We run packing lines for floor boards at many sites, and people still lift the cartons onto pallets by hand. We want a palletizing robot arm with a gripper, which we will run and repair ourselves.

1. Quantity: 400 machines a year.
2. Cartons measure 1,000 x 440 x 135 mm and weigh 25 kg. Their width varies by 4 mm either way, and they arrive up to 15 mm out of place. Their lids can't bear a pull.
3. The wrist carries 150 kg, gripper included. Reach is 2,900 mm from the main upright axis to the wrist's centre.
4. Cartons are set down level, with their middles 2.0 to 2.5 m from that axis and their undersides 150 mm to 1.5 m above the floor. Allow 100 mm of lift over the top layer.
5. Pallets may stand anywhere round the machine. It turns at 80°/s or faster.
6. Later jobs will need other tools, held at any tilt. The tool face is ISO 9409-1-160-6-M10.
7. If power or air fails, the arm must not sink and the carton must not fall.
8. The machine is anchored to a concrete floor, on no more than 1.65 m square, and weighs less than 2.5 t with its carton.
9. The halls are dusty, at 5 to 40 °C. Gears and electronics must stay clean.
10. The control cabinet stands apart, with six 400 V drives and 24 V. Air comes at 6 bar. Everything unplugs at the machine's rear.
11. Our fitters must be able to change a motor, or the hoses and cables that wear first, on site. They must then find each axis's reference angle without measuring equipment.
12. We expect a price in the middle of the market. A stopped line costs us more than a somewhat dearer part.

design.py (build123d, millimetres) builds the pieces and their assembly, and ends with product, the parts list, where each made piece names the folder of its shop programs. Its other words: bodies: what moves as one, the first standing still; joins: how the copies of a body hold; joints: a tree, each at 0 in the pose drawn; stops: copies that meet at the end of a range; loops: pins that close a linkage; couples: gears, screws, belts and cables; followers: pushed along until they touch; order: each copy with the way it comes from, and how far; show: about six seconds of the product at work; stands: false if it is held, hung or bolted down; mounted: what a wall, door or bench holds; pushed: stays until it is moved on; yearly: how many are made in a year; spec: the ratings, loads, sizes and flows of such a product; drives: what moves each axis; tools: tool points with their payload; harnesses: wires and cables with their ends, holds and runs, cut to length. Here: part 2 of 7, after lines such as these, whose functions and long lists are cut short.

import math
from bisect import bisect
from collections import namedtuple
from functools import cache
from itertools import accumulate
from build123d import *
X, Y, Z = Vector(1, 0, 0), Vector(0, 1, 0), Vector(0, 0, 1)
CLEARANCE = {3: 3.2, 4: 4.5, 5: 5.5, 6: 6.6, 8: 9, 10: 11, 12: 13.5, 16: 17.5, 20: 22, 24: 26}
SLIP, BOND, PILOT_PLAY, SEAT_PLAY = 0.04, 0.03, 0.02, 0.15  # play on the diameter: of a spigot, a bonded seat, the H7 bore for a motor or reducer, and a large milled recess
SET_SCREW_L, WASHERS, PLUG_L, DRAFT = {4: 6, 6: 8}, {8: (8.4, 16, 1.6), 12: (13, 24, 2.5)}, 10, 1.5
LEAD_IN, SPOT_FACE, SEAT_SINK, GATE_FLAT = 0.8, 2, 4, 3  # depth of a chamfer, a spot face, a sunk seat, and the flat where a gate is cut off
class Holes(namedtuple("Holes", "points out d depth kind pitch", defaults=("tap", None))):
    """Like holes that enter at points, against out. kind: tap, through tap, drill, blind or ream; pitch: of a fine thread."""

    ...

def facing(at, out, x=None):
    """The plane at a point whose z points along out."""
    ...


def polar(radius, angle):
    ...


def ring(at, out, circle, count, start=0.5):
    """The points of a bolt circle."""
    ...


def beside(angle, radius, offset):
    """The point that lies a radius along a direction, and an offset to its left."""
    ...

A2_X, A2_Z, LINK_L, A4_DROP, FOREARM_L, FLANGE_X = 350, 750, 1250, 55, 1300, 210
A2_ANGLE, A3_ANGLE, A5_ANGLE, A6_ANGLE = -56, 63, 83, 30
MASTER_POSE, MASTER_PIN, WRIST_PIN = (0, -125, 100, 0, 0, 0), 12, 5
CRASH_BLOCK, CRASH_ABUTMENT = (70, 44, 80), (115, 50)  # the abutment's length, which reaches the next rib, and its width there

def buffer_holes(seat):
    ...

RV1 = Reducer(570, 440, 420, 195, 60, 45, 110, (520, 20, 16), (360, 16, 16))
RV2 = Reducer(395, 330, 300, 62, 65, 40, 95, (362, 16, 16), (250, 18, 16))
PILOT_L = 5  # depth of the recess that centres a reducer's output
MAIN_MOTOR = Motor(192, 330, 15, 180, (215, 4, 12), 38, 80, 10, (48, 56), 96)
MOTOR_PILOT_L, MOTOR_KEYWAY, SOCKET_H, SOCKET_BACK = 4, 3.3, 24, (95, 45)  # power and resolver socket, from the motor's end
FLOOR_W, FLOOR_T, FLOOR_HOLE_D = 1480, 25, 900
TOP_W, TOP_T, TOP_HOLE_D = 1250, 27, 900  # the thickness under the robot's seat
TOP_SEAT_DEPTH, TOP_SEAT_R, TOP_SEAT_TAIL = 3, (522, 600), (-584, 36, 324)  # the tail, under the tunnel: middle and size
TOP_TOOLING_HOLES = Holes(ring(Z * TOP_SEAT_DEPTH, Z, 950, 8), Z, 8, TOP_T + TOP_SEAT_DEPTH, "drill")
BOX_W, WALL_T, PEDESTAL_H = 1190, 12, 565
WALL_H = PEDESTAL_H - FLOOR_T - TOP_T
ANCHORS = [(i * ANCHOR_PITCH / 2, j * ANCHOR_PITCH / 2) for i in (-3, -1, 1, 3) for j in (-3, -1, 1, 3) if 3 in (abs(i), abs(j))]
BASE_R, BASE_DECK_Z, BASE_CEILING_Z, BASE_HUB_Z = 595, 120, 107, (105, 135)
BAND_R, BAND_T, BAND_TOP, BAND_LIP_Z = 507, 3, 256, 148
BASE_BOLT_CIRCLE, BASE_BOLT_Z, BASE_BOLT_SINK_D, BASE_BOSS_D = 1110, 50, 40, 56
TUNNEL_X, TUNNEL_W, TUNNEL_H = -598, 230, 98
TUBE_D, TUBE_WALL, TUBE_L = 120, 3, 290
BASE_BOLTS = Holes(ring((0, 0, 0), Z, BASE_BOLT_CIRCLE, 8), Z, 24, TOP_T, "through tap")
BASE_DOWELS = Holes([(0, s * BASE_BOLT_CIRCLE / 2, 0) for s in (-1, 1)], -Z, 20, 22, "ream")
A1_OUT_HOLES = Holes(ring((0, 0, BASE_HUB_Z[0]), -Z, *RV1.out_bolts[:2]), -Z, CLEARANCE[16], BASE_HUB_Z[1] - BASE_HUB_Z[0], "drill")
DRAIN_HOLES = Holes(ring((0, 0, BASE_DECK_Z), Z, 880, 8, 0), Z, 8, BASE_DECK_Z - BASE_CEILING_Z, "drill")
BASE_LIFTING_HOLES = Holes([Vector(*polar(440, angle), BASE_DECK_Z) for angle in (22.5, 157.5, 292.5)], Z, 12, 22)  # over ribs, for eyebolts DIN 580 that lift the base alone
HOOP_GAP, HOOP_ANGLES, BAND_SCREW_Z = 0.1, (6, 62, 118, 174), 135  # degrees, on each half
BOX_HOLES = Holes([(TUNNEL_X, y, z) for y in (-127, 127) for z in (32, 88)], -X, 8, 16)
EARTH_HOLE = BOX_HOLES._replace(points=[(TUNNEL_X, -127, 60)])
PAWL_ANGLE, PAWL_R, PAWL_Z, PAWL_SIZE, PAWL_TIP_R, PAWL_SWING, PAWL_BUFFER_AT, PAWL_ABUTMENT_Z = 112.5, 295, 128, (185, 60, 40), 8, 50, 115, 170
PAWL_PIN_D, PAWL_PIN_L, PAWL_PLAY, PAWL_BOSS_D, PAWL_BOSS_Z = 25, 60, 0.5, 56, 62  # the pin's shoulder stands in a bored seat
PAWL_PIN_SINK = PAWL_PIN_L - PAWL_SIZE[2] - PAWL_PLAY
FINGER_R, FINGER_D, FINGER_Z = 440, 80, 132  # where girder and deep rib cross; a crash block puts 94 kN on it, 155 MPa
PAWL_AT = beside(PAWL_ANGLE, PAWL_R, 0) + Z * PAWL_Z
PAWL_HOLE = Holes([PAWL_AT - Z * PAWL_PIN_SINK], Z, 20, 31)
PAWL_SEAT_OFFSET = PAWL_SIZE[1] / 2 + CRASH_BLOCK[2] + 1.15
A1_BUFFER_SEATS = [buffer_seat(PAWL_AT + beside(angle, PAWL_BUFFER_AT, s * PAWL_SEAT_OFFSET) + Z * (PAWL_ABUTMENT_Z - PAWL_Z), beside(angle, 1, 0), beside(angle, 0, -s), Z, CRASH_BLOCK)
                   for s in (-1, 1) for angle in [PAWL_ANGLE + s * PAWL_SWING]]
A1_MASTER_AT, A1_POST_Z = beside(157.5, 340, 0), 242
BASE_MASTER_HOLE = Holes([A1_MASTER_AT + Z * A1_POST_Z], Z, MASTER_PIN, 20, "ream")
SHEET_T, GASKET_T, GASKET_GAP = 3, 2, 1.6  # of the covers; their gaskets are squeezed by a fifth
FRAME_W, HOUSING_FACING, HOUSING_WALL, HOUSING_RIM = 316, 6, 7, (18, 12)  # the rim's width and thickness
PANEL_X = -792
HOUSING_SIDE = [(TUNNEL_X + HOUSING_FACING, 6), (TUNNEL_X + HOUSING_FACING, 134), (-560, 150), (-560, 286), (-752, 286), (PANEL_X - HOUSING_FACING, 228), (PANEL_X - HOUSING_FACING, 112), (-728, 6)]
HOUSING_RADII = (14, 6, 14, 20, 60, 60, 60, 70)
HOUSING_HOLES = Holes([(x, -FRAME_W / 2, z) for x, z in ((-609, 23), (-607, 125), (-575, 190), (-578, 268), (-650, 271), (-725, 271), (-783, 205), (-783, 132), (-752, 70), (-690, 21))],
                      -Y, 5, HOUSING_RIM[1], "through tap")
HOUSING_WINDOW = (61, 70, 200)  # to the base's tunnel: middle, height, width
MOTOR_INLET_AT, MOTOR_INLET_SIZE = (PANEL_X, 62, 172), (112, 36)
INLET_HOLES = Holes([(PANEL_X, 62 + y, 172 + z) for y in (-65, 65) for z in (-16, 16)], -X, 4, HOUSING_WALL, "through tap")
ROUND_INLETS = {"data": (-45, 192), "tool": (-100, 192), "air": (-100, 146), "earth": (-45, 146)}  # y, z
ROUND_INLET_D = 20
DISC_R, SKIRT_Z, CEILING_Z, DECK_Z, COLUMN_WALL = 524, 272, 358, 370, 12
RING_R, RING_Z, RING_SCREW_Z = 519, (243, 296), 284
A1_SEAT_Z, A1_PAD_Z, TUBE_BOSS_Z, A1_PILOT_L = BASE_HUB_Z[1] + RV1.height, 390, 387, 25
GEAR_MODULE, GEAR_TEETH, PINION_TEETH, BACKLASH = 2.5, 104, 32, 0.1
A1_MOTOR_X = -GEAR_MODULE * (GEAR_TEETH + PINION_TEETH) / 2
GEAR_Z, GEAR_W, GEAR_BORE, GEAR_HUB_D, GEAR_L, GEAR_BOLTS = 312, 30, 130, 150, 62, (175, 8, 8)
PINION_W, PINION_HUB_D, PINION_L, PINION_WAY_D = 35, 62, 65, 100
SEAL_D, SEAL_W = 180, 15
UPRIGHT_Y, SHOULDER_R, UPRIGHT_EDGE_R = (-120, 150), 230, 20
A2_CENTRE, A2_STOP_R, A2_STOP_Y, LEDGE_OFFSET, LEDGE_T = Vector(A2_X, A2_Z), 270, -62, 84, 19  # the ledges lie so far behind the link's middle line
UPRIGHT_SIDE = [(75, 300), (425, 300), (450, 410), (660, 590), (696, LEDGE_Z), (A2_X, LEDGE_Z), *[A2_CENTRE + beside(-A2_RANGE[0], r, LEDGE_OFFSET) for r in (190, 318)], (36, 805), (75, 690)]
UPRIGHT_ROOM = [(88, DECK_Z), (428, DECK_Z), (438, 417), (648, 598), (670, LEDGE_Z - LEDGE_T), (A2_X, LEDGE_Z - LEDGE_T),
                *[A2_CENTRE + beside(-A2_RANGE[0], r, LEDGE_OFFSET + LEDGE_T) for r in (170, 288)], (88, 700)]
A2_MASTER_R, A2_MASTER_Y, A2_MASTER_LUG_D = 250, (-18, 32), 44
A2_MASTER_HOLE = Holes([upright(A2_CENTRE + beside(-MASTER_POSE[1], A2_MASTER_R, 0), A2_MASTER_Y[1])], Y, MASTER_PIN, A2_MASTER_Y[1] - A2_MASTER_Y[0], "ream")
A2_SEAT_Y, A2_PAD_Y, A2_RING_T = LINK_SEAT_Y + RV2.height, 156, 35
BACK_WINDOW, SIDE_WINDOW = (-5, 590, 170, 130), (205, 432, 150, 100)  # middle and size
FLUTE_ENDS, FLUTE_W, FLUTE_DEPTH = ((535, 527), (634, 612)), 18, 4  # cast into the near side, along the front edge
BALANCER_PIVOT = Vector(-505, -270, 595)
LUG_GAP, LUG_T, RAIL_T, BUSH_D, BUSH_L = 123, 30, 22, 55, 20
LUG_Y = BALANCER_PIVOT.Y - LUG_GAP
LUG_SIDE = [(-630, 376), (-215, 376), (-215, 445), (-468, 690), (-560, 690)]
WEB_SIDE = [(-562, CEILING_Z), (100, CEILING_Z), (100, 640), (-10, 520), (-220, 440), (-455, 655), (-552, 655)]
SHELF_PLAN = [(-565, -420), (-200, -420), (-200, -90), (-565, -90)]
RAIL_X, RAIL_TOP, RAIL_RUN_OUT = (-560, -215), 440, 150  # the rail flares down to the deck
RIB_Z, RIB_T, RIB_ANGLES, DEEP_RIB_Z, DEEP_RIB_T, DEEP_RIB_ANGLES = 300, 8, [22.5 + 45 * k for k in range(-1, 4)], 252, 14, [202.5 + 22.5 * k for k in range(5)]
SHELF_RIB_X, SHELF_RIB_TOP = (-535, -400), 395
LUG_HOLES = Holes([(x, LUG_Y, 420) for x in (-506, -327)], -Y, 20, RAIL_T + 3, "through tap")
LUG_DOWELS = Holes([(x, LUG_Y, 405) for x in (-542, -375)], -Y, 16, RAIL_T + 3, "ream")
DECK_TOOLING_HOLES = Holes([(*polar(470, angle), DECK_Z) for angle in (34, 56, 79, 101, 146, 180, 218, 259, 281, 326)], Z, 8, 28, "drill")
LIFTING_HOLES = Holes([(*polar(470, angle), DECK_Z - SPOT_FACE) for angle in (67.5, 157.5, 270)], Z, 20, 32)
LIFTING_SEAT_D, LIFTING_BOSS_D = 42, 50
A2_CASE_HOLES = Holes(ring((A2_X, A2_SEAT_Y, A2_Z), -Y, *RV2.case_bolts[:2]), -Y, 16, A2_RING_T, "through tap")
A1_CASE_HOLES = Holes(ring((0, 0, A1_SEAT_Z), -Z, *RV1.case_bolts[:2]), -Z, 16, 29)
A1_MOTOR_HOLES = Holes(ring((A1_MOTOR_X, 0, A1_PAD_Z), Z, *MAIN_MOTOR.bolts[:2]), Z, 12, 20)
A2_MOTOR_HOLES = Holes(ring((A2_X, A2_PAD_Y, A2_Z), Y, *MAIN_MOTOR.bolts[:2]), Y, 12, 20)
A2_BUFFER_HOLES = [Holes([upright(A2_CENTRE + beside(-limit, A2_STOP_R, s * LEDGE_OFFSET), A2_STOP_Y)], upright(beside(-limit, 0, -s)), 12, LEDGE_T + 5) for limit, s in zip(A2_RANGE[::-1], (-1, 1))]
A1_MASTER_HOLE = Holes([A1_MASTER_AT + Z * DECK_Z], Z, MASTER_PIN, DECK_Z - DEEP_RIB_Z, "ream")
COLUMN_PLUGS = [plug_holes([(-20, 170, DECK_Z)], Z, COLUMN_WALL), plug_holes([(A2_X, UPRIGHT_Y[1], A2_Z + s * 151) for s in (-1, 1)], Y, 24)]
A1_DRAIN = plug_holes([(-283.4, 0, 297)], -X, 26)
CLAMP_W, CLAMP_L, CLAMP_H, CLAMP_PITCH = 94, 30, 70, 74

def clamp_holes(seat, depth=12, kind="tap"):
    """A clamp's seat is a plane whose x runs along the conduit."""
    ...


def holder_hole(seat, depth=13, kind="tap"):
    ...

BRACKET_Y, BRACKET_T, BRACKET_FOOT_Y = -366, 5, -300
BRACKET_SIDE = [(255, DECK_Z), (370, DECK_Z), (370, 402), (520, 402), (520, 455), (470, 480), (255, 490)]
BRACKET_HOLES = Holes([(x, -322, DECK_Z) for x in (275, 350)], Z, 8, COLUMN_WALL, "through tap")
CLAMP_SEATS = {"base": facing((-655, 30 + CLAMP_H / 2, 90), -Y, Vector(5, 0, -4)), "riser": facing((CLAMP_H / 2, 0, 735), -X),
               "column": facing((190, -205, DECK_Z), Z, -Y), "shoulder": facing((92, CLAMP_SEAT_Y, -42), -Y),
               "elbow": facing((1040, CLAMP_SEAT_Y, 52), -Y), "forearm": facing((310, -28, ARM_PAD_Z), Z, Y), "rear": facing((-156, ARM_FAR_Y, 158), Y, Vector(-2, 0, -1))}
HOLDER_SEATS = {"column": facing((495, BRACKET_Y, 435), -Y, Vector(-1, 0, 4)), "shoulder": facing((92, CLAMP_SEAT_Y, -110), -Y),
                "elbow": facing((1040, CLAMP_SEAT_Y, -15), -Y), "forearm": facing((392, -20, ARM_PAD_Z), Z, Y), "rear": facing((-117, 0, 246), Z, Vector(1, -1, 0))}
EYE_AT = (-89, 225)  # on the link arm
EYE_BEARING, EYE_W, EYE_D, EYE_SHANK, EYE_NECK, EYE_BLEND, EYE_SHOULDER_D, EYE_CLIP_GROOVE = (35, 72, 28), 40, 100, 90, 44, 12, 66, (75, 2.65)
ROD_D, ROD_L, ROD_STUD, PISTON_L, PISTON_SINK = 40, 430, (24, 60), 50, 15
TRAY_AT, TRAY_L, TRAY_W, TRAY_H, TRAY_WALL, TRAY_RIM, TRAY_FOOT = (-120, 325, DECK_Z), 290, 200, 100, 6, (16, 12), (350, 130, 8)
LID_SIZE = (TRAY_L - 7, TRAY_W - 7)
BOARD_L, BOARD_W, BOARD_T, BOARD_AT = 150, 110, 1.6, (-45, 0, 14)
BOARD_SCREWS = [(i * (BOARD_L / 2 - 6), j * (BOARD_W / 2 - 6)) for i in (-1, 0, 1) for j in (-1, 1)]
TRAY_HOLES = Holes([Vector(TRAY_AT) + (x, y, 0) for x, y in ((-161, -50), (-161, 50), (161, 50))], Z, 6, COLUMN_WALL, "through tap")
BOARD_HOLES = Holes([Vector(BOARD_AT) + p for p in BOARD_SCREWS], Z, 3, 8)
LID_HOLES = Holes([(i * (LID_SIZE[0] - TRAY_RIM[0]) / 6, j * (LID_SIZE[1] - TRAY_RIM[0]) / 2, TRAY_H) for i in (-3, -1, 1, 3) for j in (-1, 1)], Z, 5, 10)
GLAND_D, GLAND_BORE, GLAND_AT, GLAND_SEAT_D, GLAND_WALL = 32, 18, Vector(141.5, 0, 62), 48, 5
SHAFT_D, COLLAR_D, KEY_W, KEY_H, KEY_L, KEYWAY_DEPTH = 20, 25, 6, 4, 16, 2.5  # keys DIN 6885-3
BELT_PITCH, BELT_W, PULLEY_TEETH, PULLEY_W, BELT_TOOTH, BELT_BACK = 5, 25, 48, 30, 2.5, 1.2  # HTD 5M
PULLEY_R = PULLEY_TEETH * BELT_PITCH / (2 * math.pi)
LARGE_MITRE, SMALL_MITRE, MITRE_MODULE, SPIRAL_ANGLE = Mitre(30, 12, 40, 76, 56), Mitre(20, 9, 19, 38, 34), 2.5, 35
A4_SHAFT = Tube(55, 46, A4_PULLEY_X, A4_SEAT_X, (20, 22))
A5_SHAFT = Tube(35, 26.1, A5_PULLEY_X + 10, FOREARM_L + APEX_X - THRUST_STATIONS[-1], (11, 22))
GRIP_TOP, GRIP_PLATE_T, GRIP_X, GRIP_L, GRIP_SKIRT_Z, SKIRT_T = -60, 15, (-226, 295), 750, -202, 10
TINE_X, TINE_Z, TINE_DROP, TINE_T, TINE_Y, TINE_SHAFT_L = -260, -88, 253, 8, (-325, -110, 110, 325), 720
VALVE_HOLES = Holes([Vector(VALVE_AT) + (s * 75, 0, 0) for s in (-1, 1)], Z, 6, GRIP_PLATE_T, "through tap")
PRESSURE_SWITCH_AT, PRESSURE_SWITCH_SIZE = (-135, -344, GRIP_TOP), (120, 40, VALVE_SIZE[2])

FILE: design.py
PRESSURE_SWITCH_HOLES = VALVE_HOLES._replace(points=[Vector(PRESSURE_SWITCH_AT) + (s * 45, 0, 0) for s in (-1, 1)])
PRESSURE_SWITCH_PORTS, VALVE_SIDE_PORTS = ([(x, y, z) for z in (9, 26)] for x, y in ((72, 0), (-50, -44)))  # mouths, for air and for the signal
SENSOR_AT, JAW_SWITCH_AT, HOSE_HOLE_AT, SENSOR_D, HOSE_HOLE_D = (30, 130), (150, -150), (85, -135), 18, 40
SENSOR_HOLES = Holes([(*p, GRIP_TOP) for p in (SENSOR_AT, JAW_SWITCH_AT)], Z, SENSOR_D, GRIP_PLATE_T, "through tap", 1)
# The jaw switch sees only a bar between two openings in the jaw's flange: it is on within 5 of where a carton stops the jaw, and off if the jaw sticks or shuts on nothing
SWITCH_BAR_W, SWITCH_OPENING = 10, (30, 40)
TIE_SEATS = [facing((*at, GRIP_TOP), Z, Vector(along)) for at, along in (((205, -80), (0, 1)), ((-175, 295), (-1, 0)), ((-175, -295), (-1, 0)))]
TIE_MOUNT_H = 8
HOLDER_SEATS["gripper"] = facing((-112, -78, GRIP_TOP), Z, Vector(2, -3, 0))
CARTON_SIZE, CARTON_AT = (440, 1000, 135), (0, -130, TINE_Z - TINE_DROP)

# ---- Hubs that a set screw holds on their shaft, opposite the key
MITRES = {"Tube mitre gear": (LARGE_MITRE, A5_SHAFT.d, 1), "Large mitre gear": (LARGE_MITRE, SHAFT_D, -1),
          "Small mitre gear": (SMALL_MITRE, SHAFT_D, 1), "Cross mitre gear": (SMALL_MITRE, SHAFT_D, -1)}  # size, bore, hand
Hub = namedtuple("Hub", "shaft_d radius station thread")
HUBS = {"Pinion": Hub(MAIN_MOTOR.shaft_d, PINION_HUB_D / 2, 50, 6), "Pulley": Hub(SHAFT_D, PULLEY_R, PULLEY_W / 2, 6),
        "A4 tube pulley": Hub(A4_SHAFT.d, PULLEY_R, 22, 4), "A5 tube pulley": Hub(A5_SHAFT.d, PULLEY_R, 21, 6),
        **{name: Hub(d, gear.hub_d / 2, gear.back - 4, 4) for name, (gear, d, _) in MITRES.items()}}


def set_screw_hole(hub):
    return Holes([(-hub.radius, 0, hub.station)], -X, hub.thread, hub.radius - hub.shaft_d / 2 + 1, "through tap")


# ---- Frames
BASE = Pos(0, 0, PEDESTAL_H)
LINK = BASE * Pos(A2_X, 0, A2_Z) * Rot(0, A2_ANGLE, 0)
ARM = LINK * Pos(LINK_L, 0, 0) * Rot(0, A3_ANGLE, 0) * Pos(0, 0, -A4_DROP)
WRIST = ARM * Pos(FOREARM_L, 0, 0)
SWING = WRIST * Rot(0, A5_ANGLE, 0)
TOOL = SWING * Pos(FLANGE_X, 0, 0) * Rot(0, -90, 0) * Rot(0, 0, A6_ANGLE)
EYE = (LINK * Pos(EYE_AT[0], BALANCER_PIVOT.Y, EYE_AT[1])).position
PULL = EYE - (BASE * Pos(BALANCER_PIVOT)).position
BALANCER = BASE * Pos(BALANCER_PIVOT) * Rot(0, -math.degrees(math.atan2(PULL.Z, PULL.X)), 0)
ROD_X = PULL.length - EYE_SHANK - ROD_L
TRAY = BASE * Pos(TRAY_AT)


# ======== Sculpted bodies
def section(x, y0, y1, z0, z1, n, mid, slope, side):
    """The outline across X at x: y0 to y1 wide at height mid, z0 to z1 high. n: 2 an ellipse, 3 full, 6 nearly square; (above, below) if they differ. Both halves lean in from mid by slope, the draft."""
    y, half, edges = (y0 + y1) / 2, (y1 - y0) / 2, []
    for high, power in zip((z1 - mid, z0 - mid), n if isinstance(n, tuple) else (n, n)):
        if abs(high) < 1e-6:
            edges.append(Edge.make_line((x, y1, mid), (x, y0, mid)))
            continue
        lean = min(slope * abs(high), 0.6 * half)
        turns = [k * math.pi / 400 for k in range(401)]
        rise = [abs(math.sin(t)) ** (2 / power) if 0 < k < 400 else 0 for k, t in enumerate(turns)]
        fine = [Vector(x, y + (half - lean * r) * math.copysign(abs(math.cos(t)) ** (2 / power), math.cos(t)), mid + high * r) for t, r in zip(turns, rise)]
        run = [0, *accumulate((b - a).length for a, b in zip(fine, fine[1:]))]
        spots = [(bisect(run, s := run[-1] * k / 12) - 1, s) for k in range(1, 12)]
        points = [fine[0], *(fine[i] + (fine[i + 1] - fine[i]) * ((s - run[i]) / (run[i + 1] - run[i])) for i, s in spots), fine[-1]]
        ways = [Vector(0, -lean, way * high).normalized() * (run[-1] / 12) for way in (1, -1)]
        edges.append(Edge.make_spline(points, ways, parameters=list(range(13)), scale=False))
    return Wire([edges[side < 0], Edge.make_line((x, y0, mid), (x, y1, mid))] if side else edges)


def rounded(s, depth, how):
    """Rows that close the end s over depth: a "dome", a barrel about "y" or "z" (which narrows at its tip, for draft), or "flat" with an edge of that radius."""
    x, y0, y1, z0, z1, n, mid = s
    y, out = (y0 + y1) / 2, []
    for f in (0.12, 0.2, 0.3, 0.4, 0.5, 0.6, 0.7, 0.8, 0.87, 0.93, 0.97, 0.99, 1):
        fy, fz = {"dome": (f, f), "y": (1, f), "z": (f, 1 - (1 - f) ** 4 * 1.3), "flat": (1, 1)}[how]
        edge = abs(depth) * (1 - f) * (how == "flat")
        out.append((x + depth * (1 - math.sqrt(1 - f * f)), y + (y0 - y) * fy + edge, y + (y1 - y) * fy - edge, mid + (z0 - mid) * fz + edge, mid + (z1 - mid) * fz - edge, n, mid))
    return out


def even(rows):
    """Rows at even steps, on curves that pass through the given ones and never overshoot them: a loft through uneven sections bulges."""
    flat = [(*r[:5], *(r[5] if isinstance(r[5], tuple) else (r[5], r[5])), r[6]) for r in rows]
    steps = [math.hypot(b[0] - a[0], max(abs(v - u) for u, v in zip(a[1:5], b[1:5]))) for a, b in zip(flat, flat[1:])]
    rates = [[(v - u) / h for u, v in zip(a, b)] for a, b, h in zip(flat, flat[1:], steps)]
    slopes = [rates[0], *([2 * p * q / (p + q) if p * q > 0 else 0 for p, q in zip(a, b)] for a, b in zip(rates, rates[1:])), rates[-1]]
    out, count = [], min(max(round(sum(steps) / 15), 20), 40)
    for i in range(count):
        s, k = i * sum(steps) / (count - 1), 0
        while k < len(steps) - 1 and s > steps[k]:
            s, k = s - steps[k], k + 1
        t, h = s / steps[k], steps[k]
        r = [(1 + 2 * t) * (1 - t) ** 2 * a + t * (1 - t) ** 2 * h * p + t * t * (3 - 2 * t) * b + t * t * (t - 1) * h * q for a, b, p, q in zip(flat[k], flat[k + 1], slopes[k], slopes[k + 1])]
        out.append((*r[:5], (r[5], r[6]), r[7]))
    return out


def laid(rows, wall, start, end, past):
    rows = [(*r[:5], r[5] if len(r) > 5 else 2.5, r[6] if len(r) > 6 else (r[3] + r[4]) / 2) for r in rows]
    if wall:
        slope = lambda k, i: (rows[min(k + 1, len(rows) - 1)][i] - rows[max(k - 1, 0)][i]) / (rows[min(k + 1, len(rows) - 1)][0] - rows[max(k - 1, 0)][0])
        rows = [(r[0], *(r[i] + wall * math.hypot(1, slope(k, i)) * (1 if i % 2 else -1) for i in range(1, 5)), *r[5:]) for k, r in enumerate(rows)]
    for way, how in ((1, start), (-1, end)):
        first, rest = (rows[0], rows[1:]) if way > 0 else (rows[-1], rows[-2::-1])
        first = (first[0] + way * (wall if how else -past * bool(wall)), *first[1:])
        rows = ((rounded(first, way * max(how[0] - wall, 1), how[1]) if how else [first]) + rest)[::way]
    return even(rows)


def body(rows, wall=0.0, start=None, end=None, side=0, past=1.0, draft=1.5, at=Plane.XY):
    """A smooth solid along X through rows (x, y0, y1, z0, z1, n, mid); n and mid may be left off; mid = z0 (a flat bottom) is for solid bodies with square or dome ends only.
    start, end: (depth, "dome", "y", "z" or "flat") closes that end inside the first or last x, round or with an edge radius, and the next row lies further in than depth; None cuts it square and leaves it open.
    With wall: the room inside, which runs past an open end. side: 1 or -1 gives only what lies above or below mid; a room then reaches 1 past it, so that a half shell is the one less the other. at: where X, Y and Z lie."""
    rows = [(*r[:6], r[6] - side * bool(wall)) for r in laid(rows, wall, start, end, past)]
    near = [(rows[max(k - 1, 0)], rows[min(k + 1, len(rows) - 1)]) for k in range(len(rows))]
    steep = [min(math.hypot(1, max(abs(b[1] - a[1]), abs(b[2] - a[2])) / (b[0] - a[0])), 4) for a, b in near]
    return Solid.make_loft([at * section(*r, math.tan(math.radians(draft)) * s, side) for r, s in zip(rows, steep)])


# ======== Features
def peg(at, out, d, length, mode=Mode.ADD):
    """A cylinder from a point along out."""
    with Locations(facing(at, out)):
        Cylinder(d / 2, length, align=(Align.CENTER, Align.CENTER, Align.MIN), mode=mode)


def bore(at, out, d, depth, lead_in=0.0):
    """A flat-bottomed bore into a face that looks along out."""
    peg(at, -out, d, depth, Mode.SUBTRACT)
    if lead_in:
        with Locations(facing(at, -out)):
            Cone(d / 2 + lead_in, d / 2, lead_in, align=(Align.CENTER, Align.CENTER, Align.MIN), mode=Mode.SUBTRACT)


def drill(*patterns):
    for holes in patterns:
        with Locations(*[facing(p, holes.out) for p in holes.points]):
            Cylinder(holes.d / 2, holes.depth, align=(Align.CENTER, Align.CENTER, Align.MAX), mode=Mode.SUBTRACT)
            if holes.kind == "blind":
                with Locations((0, 0, -holes.depth)):
                    Cone(0, holes.d / 2, 0.3 * holes.d, align=(Align.CENTER, Align.CENTER, Align.MAX), mode=Mode.SUBTRACT)


def counterbore(holes, d, height):
    """Room for the screw heads above these holes."""
    drill(Holes(holes.points, -holes.out, d, height))


def boss(at, out, d, length, stock=0.0, draft=3, mode=Mode.ADD):
    """A drafted boss whose face, d across, lies at a point; stock is left on that face for machining."""
    slope = math.tan(math.radians(draft))
    with Locations(facing(Vector(at) - out * length, out)):
        Cone(d / 2 + length * slope, d / 2 - stock * slope, length + stock, align=(Align.CENTER, Align.CENTER, Align.MIN), mode=mode)


def block(xs, ys, zs, mode=Mode.ADD):
    with Locations(tuple(sum(span) / 2 for span in (xs, ys, zs))):
        Box(*(abs(b - a) for a, b in (xs, ys, zs)), mode=mode)


def outline(plane, points, radius=0.0):
    """A polygon, with rounded corners, as a sketch."""
    turn = sum(Vector(a).cross(Vector(b)).Z for a, b in zip(points, [*points[1:], points[0]]))
    with BuildSketch(plane) as sketch:
        Polygon(*(points if turn > 0 else points[::-1]), align=None)
        if radius:
            fillet(vertices(), radius)
    return sketch.sketch


def inset(points, by):
    """The corners of a polygon whose sides have all moved inward."""
    corners = [Vector(p) for p in points]
    sides = [b - a for a, b in zip(corners, [*corners[1:], corners[0]])]
    inward = math.copysign(by, sum(p.cross(run).Z for p, run in zip(corners, sides)) * by)
    normals = [Z.cross(run.normalized()) for run in sides]
    return [tuple(p + (a + b) * (inward / (1 + a.dot(b))))[:2] for p, a, b in zip(corners, [normals[-1], *normals], normals)]


def cast_lug(tip, points, height):
    """A drafted lug with round corners; points outline it in the plane of its tip."""
    grown = height * math.tan(math.radians(DRAFT))
    extrude(outline(tip.offset(-height), inset(points, -grown), 3 + grown), amount=height, taper=DRAFT)


def rib(start, end, edge_z, root_z, thickness, mode=Mode.ADD):
    """An upright rib between two points of the plan; it thickens from its free edge to its root."""
    start, end, edge = Vector(start), Vector(end), thickness / 2
    root = edge + abs(root_z - edge_z) * math.tan(math.radians(DRAFT))
    extrude(outline(Plane(start, Z.cross(end - start), end - start), [(-edge, edge_z), (edge, edge_z), (root, root_z), (-root, root_z)]), amount=(end - start).length, mode=mode)


def rounded_rectangle(plane, w, h, radius):
    with BuildSketch(plane) as sketch:
        RectangleRounded(w, h, radius)
    return sketch.sketch


def side(y):
    """The XZ plane at y; it looks along -y."""
    return Plane.XZ.offset(-y)


def turn(profile, about=Plane.XY, mode=Mode.ADD):
    """Revolves (radius, height) points about a plane's z."""
    revolve(outline(Plane(about.origin, about.x_dir, -about.y_dir), profile), Axis(about.origin, about.z_dir), mode=mode)


def face_groove(at, out, inner, outer, depth):
    turn([(inner, 0), (outer, 0), (outer, depth), (inner, depth)], facing(at, -out), Mode.SUBTRACT)


def turned(profile):
    with BuildPart() as part:
        turn(profile)
    return part.part


def sleeve(inside, outside, length):
    return turned([(inside / 2, 0), (outside / 2, 0), (outside / 2, length), (inside / 2, length)])


def hexagon(across_flats, z0, z1, mode=Mode.ADD):
    with BuildSketch(Plane.XY.offset(z0)) as sketch:
        RegularPolygon(across_flats / 2, 6, major_radius=False)
    extrude(sketch.sketch, amount=z1 - z0, mode=mode)


def folded(plane, path, thickness, radius):
    """The section of a sheet that is bent along a path, its middle line."""
    points = [Vector(p) for p in path]
    normals = [Z.cross((b - a).normalized()) for a, b in zip(points, points[1:])]
    mitres = [normals[0], *((a + b) / (1 + a.dot(b)) for a, b in zip(normals, normals[1:])), normals[-1]]
    left, right = ([p + m * (s * thickness / 2) for p, m in zip(points, mitres)] for s in (1, -1))
    with BuildSketch(plane) as sketch:
        Polygon(*right, *left[::-1], align=None)
        for k in range(1, len(points) - 1):
            inner, outer = (left[k], right[k]) if normals[k - 1].cross(normals[k]).Z > 0 else (right[k], left[k])
            fillet(vertices().sort_by_distance(inner)[0], radius)
            fillet(vertices().sort_by_distance(outer)[0], radius + thickness)
    return sketch.sketch


def key_outline(radius, station, length=KEY_L, width=KEY_W):
    """A round-ended key along z, on the +x side of a shaft."""
    with BuildSketch(facing((radius, 0, station), X)) as sketch:
        SlotOverall(length, width)
    return sketch.sketch


def hub_keyway(d, z0, z1, width=KEY_W, depth=1.7):
    block((0, d / 2 + depth), (-width / 2, width / 2), (z0, z1), Mode.SUBTRACT)


def tooth_angle(teeth, module, radius, backlash):
    """Half the angle of an involute tooth, 20 degrees, at a radius."""
    pitch, pressure = teeth * module / 2, math.radians(20)
    roll = math.acos(min(pitch * math.cos(pressure) / radius, 1))
    return math.degrees(math.pi / (2 * teeth) - backlash / (2 * pitch) + math.tan(pressure) - pressure - math.tan(roll) + roll)


def spur_outline(teeth, phase=0.0):
    pitch = teeth * GEAR_MODULE / 2
    flank = [(r, tooth_angle(teeth, GEAR_MODULE, r, BACKLASH)) for r in (pitch + k * GEAR_MODULE for k in (-0.9, 0, 1))]
    root = (pitch - 1.25 * GEAR_MODULE, flank[0][1] + math.degrees(0.2 * GEAR_MODULE / pitch))
    rim = []
    for k in range(teeth):
        mid, after = (k + phase) * 360 / teeth, (k + phase + 1) * 360 / teeth
        rising, falling = ([polar(r, mid + s * a) for r, a in flank] for s in (-1, 1))
        gap = [falling[0], polar(root[0], mid + root[1]), polar(root[0], after - root[1]), polar(flank[0][0], after - flank[0][1])]
        rim += [Edge.make_three_point_arc(*rising), Edge.make_line(rising[-1], falling[-1]), Edge.make_three_point_arc(*falling[::-1]), *(Edge.make_line(a, b) for a, b in zip(gap, gap[1:]))]
    return Face(Wire(rim))


# ======== Pedestal
def make_floor_plate():
    with BuildPart() as plate:
        with BuildSketch():
            RectangleRounded(FLOOR_W, FLOOR_W, 5)
            Circle(FLOOR_HOLE_D / 2, mode=Mode.SUBTRACT)
            with Locations(*ANCHORS):
                Circle(CLEARANCE[20] / 2, mode=Mode.SUBTRACT)
        extrude(amount=FLOOR_T)
    return plate.part


def make_pedestal_wall():
    with BuildPart() as wall:
        block((-BOX_W / 2, BOX_W / 2 - WALL_T), (0, WALL_H), (0, WALL_T))
    return wall.part


def make_top_plate():
    with BuildPart() as plate:
        with BuildSketch(Plane.XY.offset(TOP_SEAT_DEPTH)):
            RectangleRounded(TOP_W, TOP_W, 5)
            Circle(TOP_HOLE_D / 2, mode=Mode.SUBTRACT)
        extrude(amount=-TOP_T - TOP_SEAT_DEPTH)
        face_groove(Z * TOP_SEAT_DEPTH, Z, *TOP_SEAT_R, TOP_SEAT_DEPTH)
        extrude(rounded_rectangle(Plane(X * TOP_SEAT_TAIL[0]), *TOP_SEAT_TAIL[1:], 10), amount=TOP_SEAT_DEPTH, mode=Mode.SUBTRACT)
        drill(TOP_TOOLING_HOLES, BASE_BOLTS, BASE_DOWELS._replace(out=Z, depth=TOP_T))
    return plate.part


# ======== Base
def base_outside(stock=0.0):
    """A dish with a boss at the rear for the connection housing."""
    hub_top, lip = BASE_HUB_Z[1] + PILOT_L + stock, BAND_R + stock
    with BuildPart() as base:
        turn([(0, -stock), (BASE_R + stock / 40, -stock), (BASE_R - 1.2, 48), (591, 57), (586, 64), (540, 114), (534, 118.5), (526, BASE_DECK_Z),
              (lip + stock / 3, BASE_DECK_Z), (lip, BAND_LIP_Z), (493, BAND_LIP_Z), (491, 124), (486, BASE_DECK_Z), (252, BASE_DECK_Z), (232 - stock, hub_top), (0, hub_top)])
        extrude(outline(Plane.XY.offset(-stock), [(x, s * (FRAME_W / 2 - 1)) for x, s in ((TUNNEL_X - 3 - stock, -1), (-500, -1), (-500, 1), (TUNNEL_X - 3 - stock, 1))]), amount=117 + stock, taper=1.2)
        boss(PAWL_AT, Z, PAWL_BOSS_D, PAWL_Z - BASE_DECK_Z + 1, stock)
        boss(BASE_MASTER_HOLE.points[0], Z, 30, A1_POST_Z - BASE_DECK_Z + 1, draft=2)
        for s in (-1, 1):
            (length, tail_w), face_w = CRASH_ABUTMENT, CRASH_BLOCK[0] + 8
            plan = [(PAWL_BUFFER_AT + w / 2, s * (PAWL_SEAT_OFFSET + back)) for w, back in ((-face_w, 0), (face_w, 0), (tail_w, length), (-tail_w, length))]
            cast_lug(Plane.XY.offset(PAWL_ABUTMENT_Z), [PAWL_AT + beside(PAWL_ANGLE + s * PAWL_SWING, *p) for p in plan], PAWL_ABUTMENT_Z - BASE_DECK_Z + 1)
        for point in BASE_BOLTS.points:
            boss(point + Z * (BASE_BOLT_Z + SPOT_FACE), -Z, BASE_BOLT_SINK_D + 5, 80, draft=2, mode=Mode.SUBTRACT)
    return base.part


def base_room(stock=0.0):
    """The ribbed hollow underneath, and the cable tunnel"""
    with BuildPart() as room:
        turn([(0, -10), (580, -10), (578, 52), (526, BASE_CEILING_Z), (236, BASE_CEILING_Z), (212, BASE_HUB_Z[0]), (208, BASE_HUB_Z[0] - stock), (154, BASE_HUB_Z[0] - stock),
              (150, BASE_HUB_Z[0]), (144, BASE_HUB_Z[0] + 5), (90, BASE_HUB_Z[0] + 5), (84, BASE_HUB_Z[0]), (0, BASE_HUB_Z[0])])
        for point in BASE_BOLTS.points:
            radial = point.normalized()
            rib(radial * 214, radial * 549, 14, 112, 12, Mode.SUBTRACT)
        turn([(0, -10), (330, -10), (214, 100), (0, 100)])
        boss((PAWL_AT.X, PAWL_AT.Y, PAWL_BOSS_Z), -Z, PAWL_BOSS_D - 4, BASE_CEILING_Z + 5 - PAWL_BOSS_Z, mode=Mode.SUBTRACT)
        for point in BASE_LIFTING_HOLES.points:
            boss(point - Z * 32, -Z, 26, 24, mode=Mode.SUBTRACT)
        for point in (*BASE_BOLTS.points, *BASE_DOWELS.points):
            boss(point, -Z, BASE_BOSS_D, 112, 12, mode=Mode.SUBTRACT)
        extrude(outline(Plane.XY.offset(112), [(x, s * FRAME_W / 2) for x, s in ((-640, -1), (-640, 1), (-520, 1), (-520, -1))]), amount=-124, taper=2, mode=Mode.SUBTRACT)
        extrude(outline(Plane.XY.offset(-10), [(x, s * TUNNEL_W / 2) for x, s in ((-640, -1), (-490, -1), (-490, 1), (-640, 1))]), amount=TUNNEL_H + 10, taper=2)
    return room.part


def base_relief():
    """Leaves only a ring of the reducer's seat to be machined"""
    seat = BASE_HUB_Z[1]
    return turned([(76, seat + 12), (84, seat - 4), (142, seat - 4), (150, seat + 12)])


def make_base():
    with BuildPart() as base:
        add(base_outside())
        add([base_room(), base_relief()], mode=Mode.SUBTRACT)
        block((TUNNEL_X - 20, TUNNEL_X), (-200, 200), (-1, 130), Mode.SUBTRACT)
        bore((0, 0, BASE_HUB_Z[1] + PILOT_L), Z, RV1.out_d + SEAT_PLAY, PILOT_L, LEAD_IN)
        bore((0, 0, BASE_HUB_Z[1]), Z, TUBE_D, 40, LEAD_IN)
        bore(PAWL_AT, Z, PAWL_PIN_D, PAWL_PIN_SINK)
        drill(DRAIN_HOLES, *BASE_DRILLING)
        counterbore(BASE_BOLTS.over(BASE_BOLT_Z), BASE_BOLT_SINK_D, SPOT_FACE)
    return base.part


def hoop_holes(radius, z, depth, kind="through tap", halves=(0, 180)):
    return [Holes([(*polar(radius, half + a), z)], Vector(*polar(1, half + a)), 6, depth, kind) for half in halves for a in HOOP_ANGLES]


BAND_HOLES, RING_HOLES = hoop_holes(BAND_R, BAND_SCREW_Z, 17), hoop_holes(RING_R, RING_SCREW_Z, 12)
BASE_DRILLING = [BASE_BOLTS.over(BASE_BOLT_Z), BASE_DOWELS, A1_OUT_HOLES, BOX_HOLES, EARTH_HOLE, *BAND_HOLES, PAWL_HOLE, *map(buffer_holes, A1_BUFFER_SEATS), BASE_MASTER_HOLE, BASE_LIFTING_HOLES]


def half_hoop(radius, z0, z1, screw_z):
    with BuildPart() as hoop:
        with BuildSketch(Plane.XZ.rotated((0, 0, HOOP_GAP))):
            with Locations((radius, z0)):
                Rectangle(BAND_T, z1 - z0, align=(Align.MIN, Align.MIN))
        revolve(axis=Axis.Z, revolution_arc=180 - 2 * HOOP_GAP)
        drill(*[holes.over(BAND_T + 1) for holes in hoop_holes(radius - 1, screw_z, 0, halves=(0,))])
    return hoop.part


def make_guard_band():
    return half_hoop(BAND_R, BASE_DECK_Z + 1, BAND_TOP, BAND_SCREW_Z)


def make_bright_ring():
    return half_hoop(RING_R, RING_Z[0], RING_Z[1] - 1, RING_SCREW_Z)


def make_cable_tube():
    """Stands still in axis 1 and keeps the harness off the centre gear"""
    return sleeve(TUBE_D - 2 * TUBE_WALL, TUBE_D - SEAT_PLAY, TUBE_L)


def make_stop_pawl():
    length, width, thickness = PAWL_SIZE
    with BuildPart() as pawl:
        with BuildSketch():
            Rectangle(length, width, align=(Align.MIN, Align.CENTER))
            fillet(vertices().group_by(Axis.X)[-1], PAWL_TIP_R)
            Circle(width / 2)
        extrude(amount=thickness)
        drill(PAWL_EYE)
    return pawl.part


PAWL_EYE = Holes([(0, 0, PAWL_SIZE[2])], Z, PAWL_PIN_D, PAWL_SIZE[2], "ream")


def housing_outline(y, by=0.0):
    """The connection housing's side, moved inward."""
    corners = inset(HOUSING_SIDE, by)
    with BuildSketch(side(y)) as sketch:
        Polygon(*corners, align=None)
        for corner, radius in zip(corners, HOUSING_RADII):
            fillet(vertices().sort_by_distance(corner)[0], max(radius - by, 6))
    return sketch.sketch


def housing_outside(stock=0.0):
    with BuildPart() as housing:
        extrude(housing_outline(0), amount=FRAME_W / 2 + stock, taper=1.2)
        extrude(housing_outline(0), amount=-FRAME_W / 2, taper=1.2)
    return housing.part


def housing_room(prints=0.0):
    """The hollow, with the rim of its opening and a post for the harness's clamp"""
    rim_w, rim_t = HOUSING_RIM
    with BuildPart() as room:
        extrude(housing_outline(FRAME_W / 2 - HOUSING_WALL, HOUSING_FACING + HOUSING_WALL), amount=FRAME_W - HOUSING_WALL - rim_t)
        extrude(housing_outline(0, HOUSING_FACING + rim_w), amount=FRAME_W / 2 + prints)
        with Locations(CLAMP_SEATS["base"]):
            block((-CLAMP_L / 2, CLAMP_L / 2), (-130, CLAMP_W / 2), (-16, 0), Mode.SUBTRACT)
    return room.part


HOUSING_DRILLING = [HOUSING_HOLES, INLET_HOLES, *[holes.over(HOUSING_WALL).far_side() for holes in (BOX_HOLES, EARTH_HOLE)], clamp_holes(CLAMP_SEATS["base"], 16, "through tap"),
                    Holes([(PANEL_X, *p) for p in ROUND_INLETS.values()], -X, ROUND_INLET_D + 0.5, HOUSING_WALL, "drill")]


def housing_windows():
    """For the harness, on the face toward the base, and for the motor inlet."""
    return [rounded_rectangle(facing((TUNNEL_X, 0, HOUSING_WINDOW[0]), X), *HOUSING_WINDOW[1:], 12), rounded_rectangle(facing(MOTOR_INLET_AT, -X, Y), *MOTOR_INLET_SIZE, 5)]


def make_connection_housing():
    with BuildPart() as housing:
        add(housing_outside())
        add(housing_room(), mode=Mode.SUBTRACT)
        block((PANEL_X - 10, PANEL_X), (-FRAME_W, FRAME_W), (0, 300), Mode.SUBTRACT)
        block((TUNNEL_X, TUNNEL_X + 10), (-FRAME_W, FRAME_W), (0, BASE_DECK_Z + 4), Mode.SUBTRACT)
        for window in housing_windows():
            extrude(window, amount=-HOUSING_WALL, mode=Mode.SUBTRACT)
        drill(*HOUSING_DRILLING)
    return housing.part


def make_connection_cover():
    with BuildPart() as cover:
        extrude(housing_outline(-FRAME_W / 2, HOUSING_FACING), amount=SHEET_T)
        drill(HOUSING_HOLES.over(SHEET_T))
    return cover.part


def make_connection_gasket():
    with BuildPart() as gasket:
        extrude(housing_outline(-FRAME_W / 2, HOUSING_FACING), amount=GASKET_T)
        extrude(housing_outline(-FRAME_W / 2, HOUSING_FACING + HOUSING_RIM[0]), amount=GASKET_T, mode=Mode.SUBTRACT)
        drill(HOUSING_HOLES.over(GASKET_T))
    return gasket.part


# ======== Column
def column_disc(stock=0.0):
    """The turntable with its skirt, ribs, hub and stop finger, the balancer's shelf, rail and inner lug."""
    seat, skirt, rail_y, web_y = A1_SEAT_Z - stock, DISC_R - COLUMN_WALL, LUG_Y + RAIL_T / 2 - 1, BALANCER_PIVOT.Y + LUG_GAP + 12
    with BuildPart() as disc:
        turn([(0, SKIRT_Z), (DISC_R - 2, SKIRT_Z), (DISC_R, CEILING_Z), (DISC_R - 1, 364), (DISC_R - 4, 368.5), (DISC_R - 9, DECK_Z), (0, DECK_Z)])
        shelf = outline(Plane.XY.offset(CEILING_Z), SHELF_PLAN, 30)
        extrude(shelf, amount=DECK_Z - CEILING_Z, taper=8)
        extrude(shelf, amount=-16, taper=8)
        turn([(0, SKIRT_Z - 1), (skirt - 2, SKIRT_Z - 1), (skirt - 5, CEILING_Z - 6), (skirt - 11, CEILING_Z), (0, CEILING_Z)], mode=Mode.SUBTRACT)
        with BuildPart():
            for angle in RIB_ANGLES:
                rib(polar(270, angle), polar(DISC_R, angle), RIB_Z, CEILING_Z + 2, RIB_T)
            for angle in DEEP_RIB_ANGLES:
                rib(polar(270, angle), polar(DISC_R, angle), DEEP_RIB_Z, CEILING_Z + 2, DEEP_RIB_T)
            rib((-DISC_R, rail_y), (DISC_R, rail_y), DEEP_RIB_Z, CEILING_Z + 2, DEEP_RIB_T)
            turn([(0, DEEP_RIB_Z - 2), (skirt - 32, DEEP_RIB_Z - 2), (skirt + 2, SKIRT_Z + 4), (skirt + 2, DECK_Z), (0, DECK_Z)], mode=Mode.INTERSECT)
        turn([(0, seat), (282, seat), (285, CEILING_Z), (0, CEILING_Z)])
        boss((0, 0, TUBE_BOSS_Z), Z, 210, 21, draft=8)
        boss(beside(PAWL_ANGLE + 180, FINGER_R, 0) + Z * FINGER_Z, -Z, FINGER_D, CEILING_Z + 2 - FINGER_Z, draft=DRAFT)
        boss(A1_MASTER_AT + Z * DEEP_RIB_Z, -Z, 28, CEILING_Z + 2 - DEEP_RIB_Z, draft=DRAFT)
        for point in LIFTING_HOLES.far_side().points:
            boss(point - Z * 16, -Z, LIFTING_BOSS_D, LIFTING_HOLES.depth + 8)
        extrude(rounded_rectangle(Plane((A1_MOTOR_X, 0, DECK_Z - 4)), MAIN_MOTOR.side + 4, MAIN_MOTOR.side + 4, 20), amount=A1_PAD_Z - DECK_Z + 4 + stock, taper=8)
        with BuildPart():
            rib((RAIL_X[0] - 5, rail_y), (RAIL_RUN_OUT, rail_y), RAIL_TOP + 1, DECK_Z - 1, RAIL_T + 3)
            extrude(outline(side(rail_y), [(RAIL_X[0], DECK_Z - 1), (RAIL_RUN_OUT, DECK_Z - 1), (RAIL_X[1], RAIL_TOP), (RAIL_X[0] + 2, RAIL_TOP)]), amount=RAIL_T, both=True, mode=Mode.INTERSECT)
        for x in SHELF_RIB_X:
            rib((x, rail_y), (x, web_y), SHELF_RIB_TOP, DECK_Z - 1, DEEP_RIB_T)
        with BuildPart():
            extrude(outline(side(web_y), WEB_SIDE), amount=30, both=True)
            fillet(edges().filter_by(Axis.Y).filter_by(lambda e: e.center().Z > DECK_Z and e.center().X < 0), 45)
            extrude(outline(Plane.YZ, [(web_y - 20, CEILING_Z), (web_y + 20, CEILING_Z), (web_y + 13, 700), (web_y - 13, 700)]), amount=700, both=True, mode=Mode.INTERSECT)
    return disc.part

def column_upright(stock=0.0):
    """The shoulder housing, with a ledge for a buffer in front and behind."""
    with BuildPart() as upright:
        with BuildSketch(side(UPRIGHT_Y[1])):
            Polygon(*UPRIGHT_SIDE, align=None)
            with Locations((A2_X, A2_Z)):
                Circle(SHOULDER_R)
            for corner, radius in zip(UPRIGHT_SIDE[2:5], (90, 90, 22)):
                fillet(vertices().sort_by_distance(corner)[0], radius)
        extrude(amount=UPRIGHT_Y[1] - UPRIGHT_Y[0])
        fillet([e for f in faces().filter_by(Axis.Y) for e in f.edges() if e.center().Z > UPRIGHT_SIDE[0][1] + 1], UPRIGHT_EDGE_R)
        split(bisect_by=Plane.XY.offset(DECK_Z - 2))
        boss((A2_X, A2_PAD_Y, A2_Z), Y, 270, 10, stock, draft=20)
        with BuildSketch(side(UPRIGHT_Y[0])):
            SlotCenterPoint((Vector(FLUTE_ENDS[0]) + FLUTE_ENDS[1]) / 2, FLUTE_ENDS[1], FLUTE_W)
        extrude(amount=-FLUTE_DEPTH, taper=45, mode=Mode.SUBTRACT)
        riser = CLAMP_SEATS["riser"].origin
        block((riser.X, 70), (-52, 52), (riser.Z - 18, riser.Z + 18))
        with BuildSketch(side(A2_MASTER_Y[1])):
            SlotCenterPoint(*[A2_CENTRE + beside(-MASTER_POSE[1], radius, 0) for radius in (SHOULDER_R, A2_MASTER_R)], A2_MASTER_LUG_D)
        extrude(amount=A2_MASTER_HOLE.depth)
    return upright.part


def gear_room(stock=0.0):
    """Holds the axis 1 reducer's spigot, centre gear and pinion"""
    with BuildPart() as room:
        pilot, wide = RV1.spigot_d / 2 - stock, 268
        turn([(0, A1_SEAT_Z - 40), (pilot, A1_SEAT_Z - 40), (pilot, A1_SEAT_Z + A1_PILOT_L), (224, A1_SEAT_Z + A1_PILOT_L), (226, 288), (wide - 6, 290), (wide, 296),
              (wide, CEILING_Z - 6), (wide - 6, CEILING_Z), (0, CEILING_Z)])
        peg((0, 0, CEILING_Z), Z, GEAR_BORE, 70)
        peg((0, 0, CEILING_Z), Z, GEAR_HUB_D + 12, 20)
        peg((A1_MOTOR_X, 0, CEILING_Z), Z, PINION_WAY_D, 70)
    return room.part


def shoulder_room(stock=0.0):
    """Holds the axis 2 reducer and its oil"""
    seat, wide, pilot = A2_SEAT_Y - SEAT_SINK, RV2.flange_d / 2 + 6, RV2.spigot_d / 2 - stock
    with BuildPart() as room:
        turn([(0, UPRIGHT_Y[0] - 5), (wide, UPRIGHT_Y[0] - 5), (wide, seat), (pilot, seat), (pilot, A2_SEAT_Y + A2_RING_T), (206, A2_SEAT_Y + A2_RING_T), (214, -7), (214, 118), (206, 126),
              (45, 126), (45, A2_PAD_Y + 10), (0, A2_PAD_Y + 10)], facing((A2_X, 0, A2_Z), Y))
    return room.part


def cable_room():
    """The hollow under the shoulder, which the harness enters at the back and leaves on the near side"""
    with BuildPart() as room:
        with BuildSketch(side(UPRIGHT_Y[1] - 14)):
            Polygon(*UPRIGHT_ROOM, align=None)
            with Locations((A2_X, A2_Z)):
                Circle(226, mode=Mode.SUBTRACT)
            fillet(vertices(), 10)
        extrude(amount=UPRIGHT_Y[1] - UPRIGHT_Y[0] - 28)
        extrude(rounded_rectangle(Plane.YZ.offset(60).shift_origin((60, *BACK_WINDOW[:2])), *BACK_WINDOW[2:], 40), amount=40)
        extrude(rounded_rectangle(facing((SIDE_WINDOW[0], -95, SIDE_WINDOW[1]), -Y), *SIDE_WINDOW[2:], 40), amount=30)
    return room.part


COLUMN_DRILLING = [A1_CASE_HOLES, A2_CASE_HOLES, A1_MOTOR_HOLES, A2_MOTOR_HOLES, LUG_HOLES, LUG_DOWELS, TRAY_HOLES, BRACKET_HOLES, *A2_BUFFER_HOLES, *COLUMN_PLUGS,
                   A1_DRAIN, A1_MASTER_HOLE, A2_MASTER_HOLE, LIFTING_HOLES, *RING_HOLES, clamp_holes(CLAMP_SEATS["riser"]), clamp_holes(CLAMP_SEATS["column"], COLUMN_WALL, "through tap")]


def lug_seat():
    return outline(side(LUG_Y), [(RAIL_X[0] - 20, DECK_Z + 5), (RAIL_X[1] + 5, DECK_Z + 5), (RAIL_X[1] + 5, RAIL_TOP + 15), (RAIL_X[0] - 20, RAIL_TOP + 15)], 11)


def make_column():
    with BuildPart() as column:
        add(column_disc())
        add(column_upright())
        for room in (gear_room(), shoulder_room(), cable_room()):
            add(room, mode=Mode.SUBTRACT)
        turn([(RING_R, SKIRT_Z), (DISC_R, SKIRT_Z), (DISC_R, RING_Z[1]), (RING_R, RING_Z[1])], mode=Mode.SUBTRACT)
        bore((0, 0, A1_SEAT_Z), -Z, RV1.spigot_d + PILOT_PLAY, A1_PILOT_L, LEAD_IN)
        bore((0, 0, CEILING_Z), -Z, SEAL_D, SEAL_W)
        bore((A1_MOTOR_X, 0, A1_PAD_Z), Z, MAIN_MOTOR.pilot_d + PILOT_PLAY, PILOT_L, LEAD_IN)
        bore((A2_X, A2_PAD_Y, A2_Z), Y, MAIN_MOTOR.pilot_d + PILOT_PLAY, PILOT_L, LEAD_IN)
        peg((A2_X, A2_SEAT_Y, A2_Z), -Y, RV2.flange_d + 2, SEAT_SINK, Mode.SUBTRACT)
        bore((A2_X, A2_SEAT_Y, A2_Z), -Y, RV2.spigot_d + PILOT_PLAY, A2_RING_T, LEAD_IN)
        extrude(lug_seat(), amount=10, mode=Mode.SUBTRACT)
        block((-80, 80), (DISC_R - GATE_FLAT, DISC_R), (CEILING_Z - 20, DECK_Z), Mode.SUBTRACT)
        peg(BALANCER_PIVOT + Y * LUG_GAP, -Y, 80, 10, Mode.SUBTRACT)
        bore(BALANCER_PIVOT + Y * LUG_GAP, -Y, BUSH_D, 40, LEAD_IN)
        counterbore(LIFTING_HOLES, LIFTING_SEAT_D, SPOT_FACE)
        drill(DECK_TOOLING_HOLES, *COLUMN_DRILLING)
    return column.part


def make_trunnion_lug():
    with BuildPart() as lug:
        extrude(outline(side(LUG_Y), LUG_SIDE, 35), amount=LUG_T)
        bore(BALANCER_PIVOT - Y * LUG_GAP, Y, BUSH_D, LUG_T, LEAD_IN)
        drill(LUG_HOLES.over(LUG_T), LUG_DOWELS._replace(out=Y, depth=LUG_T))
    return lug.part


GEAR_HOLES = Holes(ring((0, 0, 0), Z, *GEAR_BOLTS[:2]), Z, GEAR_BOLTS[2], 18)


def make_centre_gear():
    with BuildPart() as gear:
        extrude(spur_outline(GEAR_TEETH), amount=GEAR_W)
        turn([(0, 0), (GEAR_HUB_D / 2, 0), (GEAR_HUB_D / 2, GEAR_L - 1), (GEAR_HUB_D / 2 - 1, GEAR_L), (0, GEAR_L)])
        bore((0, 0, 0), -Z, GEAR_BORE, GEAR_L)
        bore((0, 0, 0), -Z, GEAR_HUB_D, PILOT_L, LEAD_IN)
        drill(GEAR_HOLES.over(GEAR_W))
    return gear.part


def make_pinion():
    with BuildPart() as pinion:
        extrude(spur_outline(PINION_TEETH, 0.5), amount=PINION_W)
        turn([(0, 0), (PINION_HUB_D / 2, 0), (PINION_HUB_D / 2, PINION_L - 1), (PINION_HUB_D / 2 - 1, PINION_L), (0, PINION_L)])
        bore((0, 0, PINION_L), Z, MAIN_MOTOR.shaft_d, PINION_L, LEAD_IN)
        hub_keyway(MAIN_MOTOR.shaft_d, 0, PINION_L, MAIN_MOTOR.key_w, MOTOR_KEYWAY)  # DIN 6885
        drill(set_screw_hole(HUBS["Pinion"]))
    return pinion.part


BRACKET_PATH = [(BRACKET_FOOT_Y, DECK_Z + BRACKET_T / 2), (BRACKET_Y + BRACKET_T / 2, DECK_Z + BRACKET_T / 2), (BRACKET_Y + BRACKET_T / 2, 560)]
BRACKET_TAPS = [holder_hole(HOLDER_SEATS["column"], BRACKET_T, "through tap")]


def make_conduit_bracket():
    with BuildPart() as bracket:
        extrude(folded(Plane.YZ, BRACKET_PATH, BRACKET_T, BRACKET_T), amount=600)
        extrude(outline(side(BRACKET_FOOT_Y), BRACKET_SIDE), amount=100, mode=Mode.INTERSECT)
        drill(BRACKET_HOLES.over(BRACKET_T), *BRACKET_TAPS)
    return bracket.part


def box_outside(stock=0.0):
    with BuildPart() as box:
        extrude(rounded_rectangle(Plane.XY, TRAY_L, TRAY_W, 12), amount=TRAY_H + stock, taper=DRAFT)
        extrude(rounded_rectangle(Plane.XY, *TRAY_FOOT[:2], 12), amount=TRAY_FOOT[2], taper=5)
    return box.part


def box_opening(z):
    return rounded_rectangle(Plane.XY.offset(z), *(size - 2 * TRAY_RIM[0] for size in LID_SIZE), 6)


def box_room(stock=0.0):
    with BuildPart() as room:
        extrude(rounded_rectangle(Plane.XY.offset(TRAY_WALL), TRAY_L - 2 * TRAY_WALL, TRAY_W - 2 * TRAY_WALL, 7), amount=TRAY_H - TRAY_WALL - TRAY_RIM[1], taper=DRAFT)
        fillet(edges().filter_by(Plane.XY), 3)
        extrude(box_opening(TRAY_H / 2), amount=TRAY_H / 2 + stock)
        peg(GLAND_AT - X * GLAND_WALL, X, GLAND_SEAT_D - 5, GLAND_WALL, Mode.SUBTRACT)
        for point in BOARD_HOLES.points:
            boss(point, Z, 7.5, BOARD_AT[2], stock, 10, Mode.SUBTRACT)
    return room.part


BOX_DRILLING = [LID_HOLES, BOARD_HOLES, TRAY_HOLES._replace(points=[p - TRAY_AT for p in TRAY_HOLES.points]).over(TRAY_FOOT[2])]


def make_resolver_box():
    with BuildPart() as box:
        add(box_outside())
        add(box_room(), mode=Mode.SUBTRACT)
        block((-TRAY_FOOT[0], GATE_FLAT - TRAY_FOOT[0] / 2), (-TRAY_W, TRAY_W), (0, TRAY_H), Mode.SUBTRACT)
        peg(GLAND_AT, X, GLAND_SEAT_D, 10, Mode.SUBTRACT)
        bore(GLAND_AT, X, GLAND_D + 0.4, GLAND_WALL)
        drill(*BOX_DRILLING)
    return box.part


def make_board_lid():
    with BuildPart() as lid:
        extrude(rounded_rectangle(Plane.XY.offset(TRAY_H), *LID_SIZE, 8), amount=SHEET_T)
        drill(LID_HOLES.over(SHEET_T))
    return lid.part


def make_lid_gasket():
    with BuildPart() as gasket:
        extrude(rounded_rectangle(Plane.XY.offset(TRAY_H), *LID_SIZE, 8), amount=GASKET_T)
        extrude(box_opening(TRAY_H), amount=GASKET_T, mode=Mode.SUBTRACT)
        drill(LID_HOLES.over(GASKET_T))
    return gasket.part


def make_resolver_board():
    with BuildPart() as board:
        with BuildSketch():
            Rectangle(BOARD_L, BOARD_W)
            with Locations(*BOARD_SCREWS):
                Circle(CLEARANCE[3] / 2, mode=Mode.SUBTRACT)
        extrude(amount=BOARD_T)
    return board.part
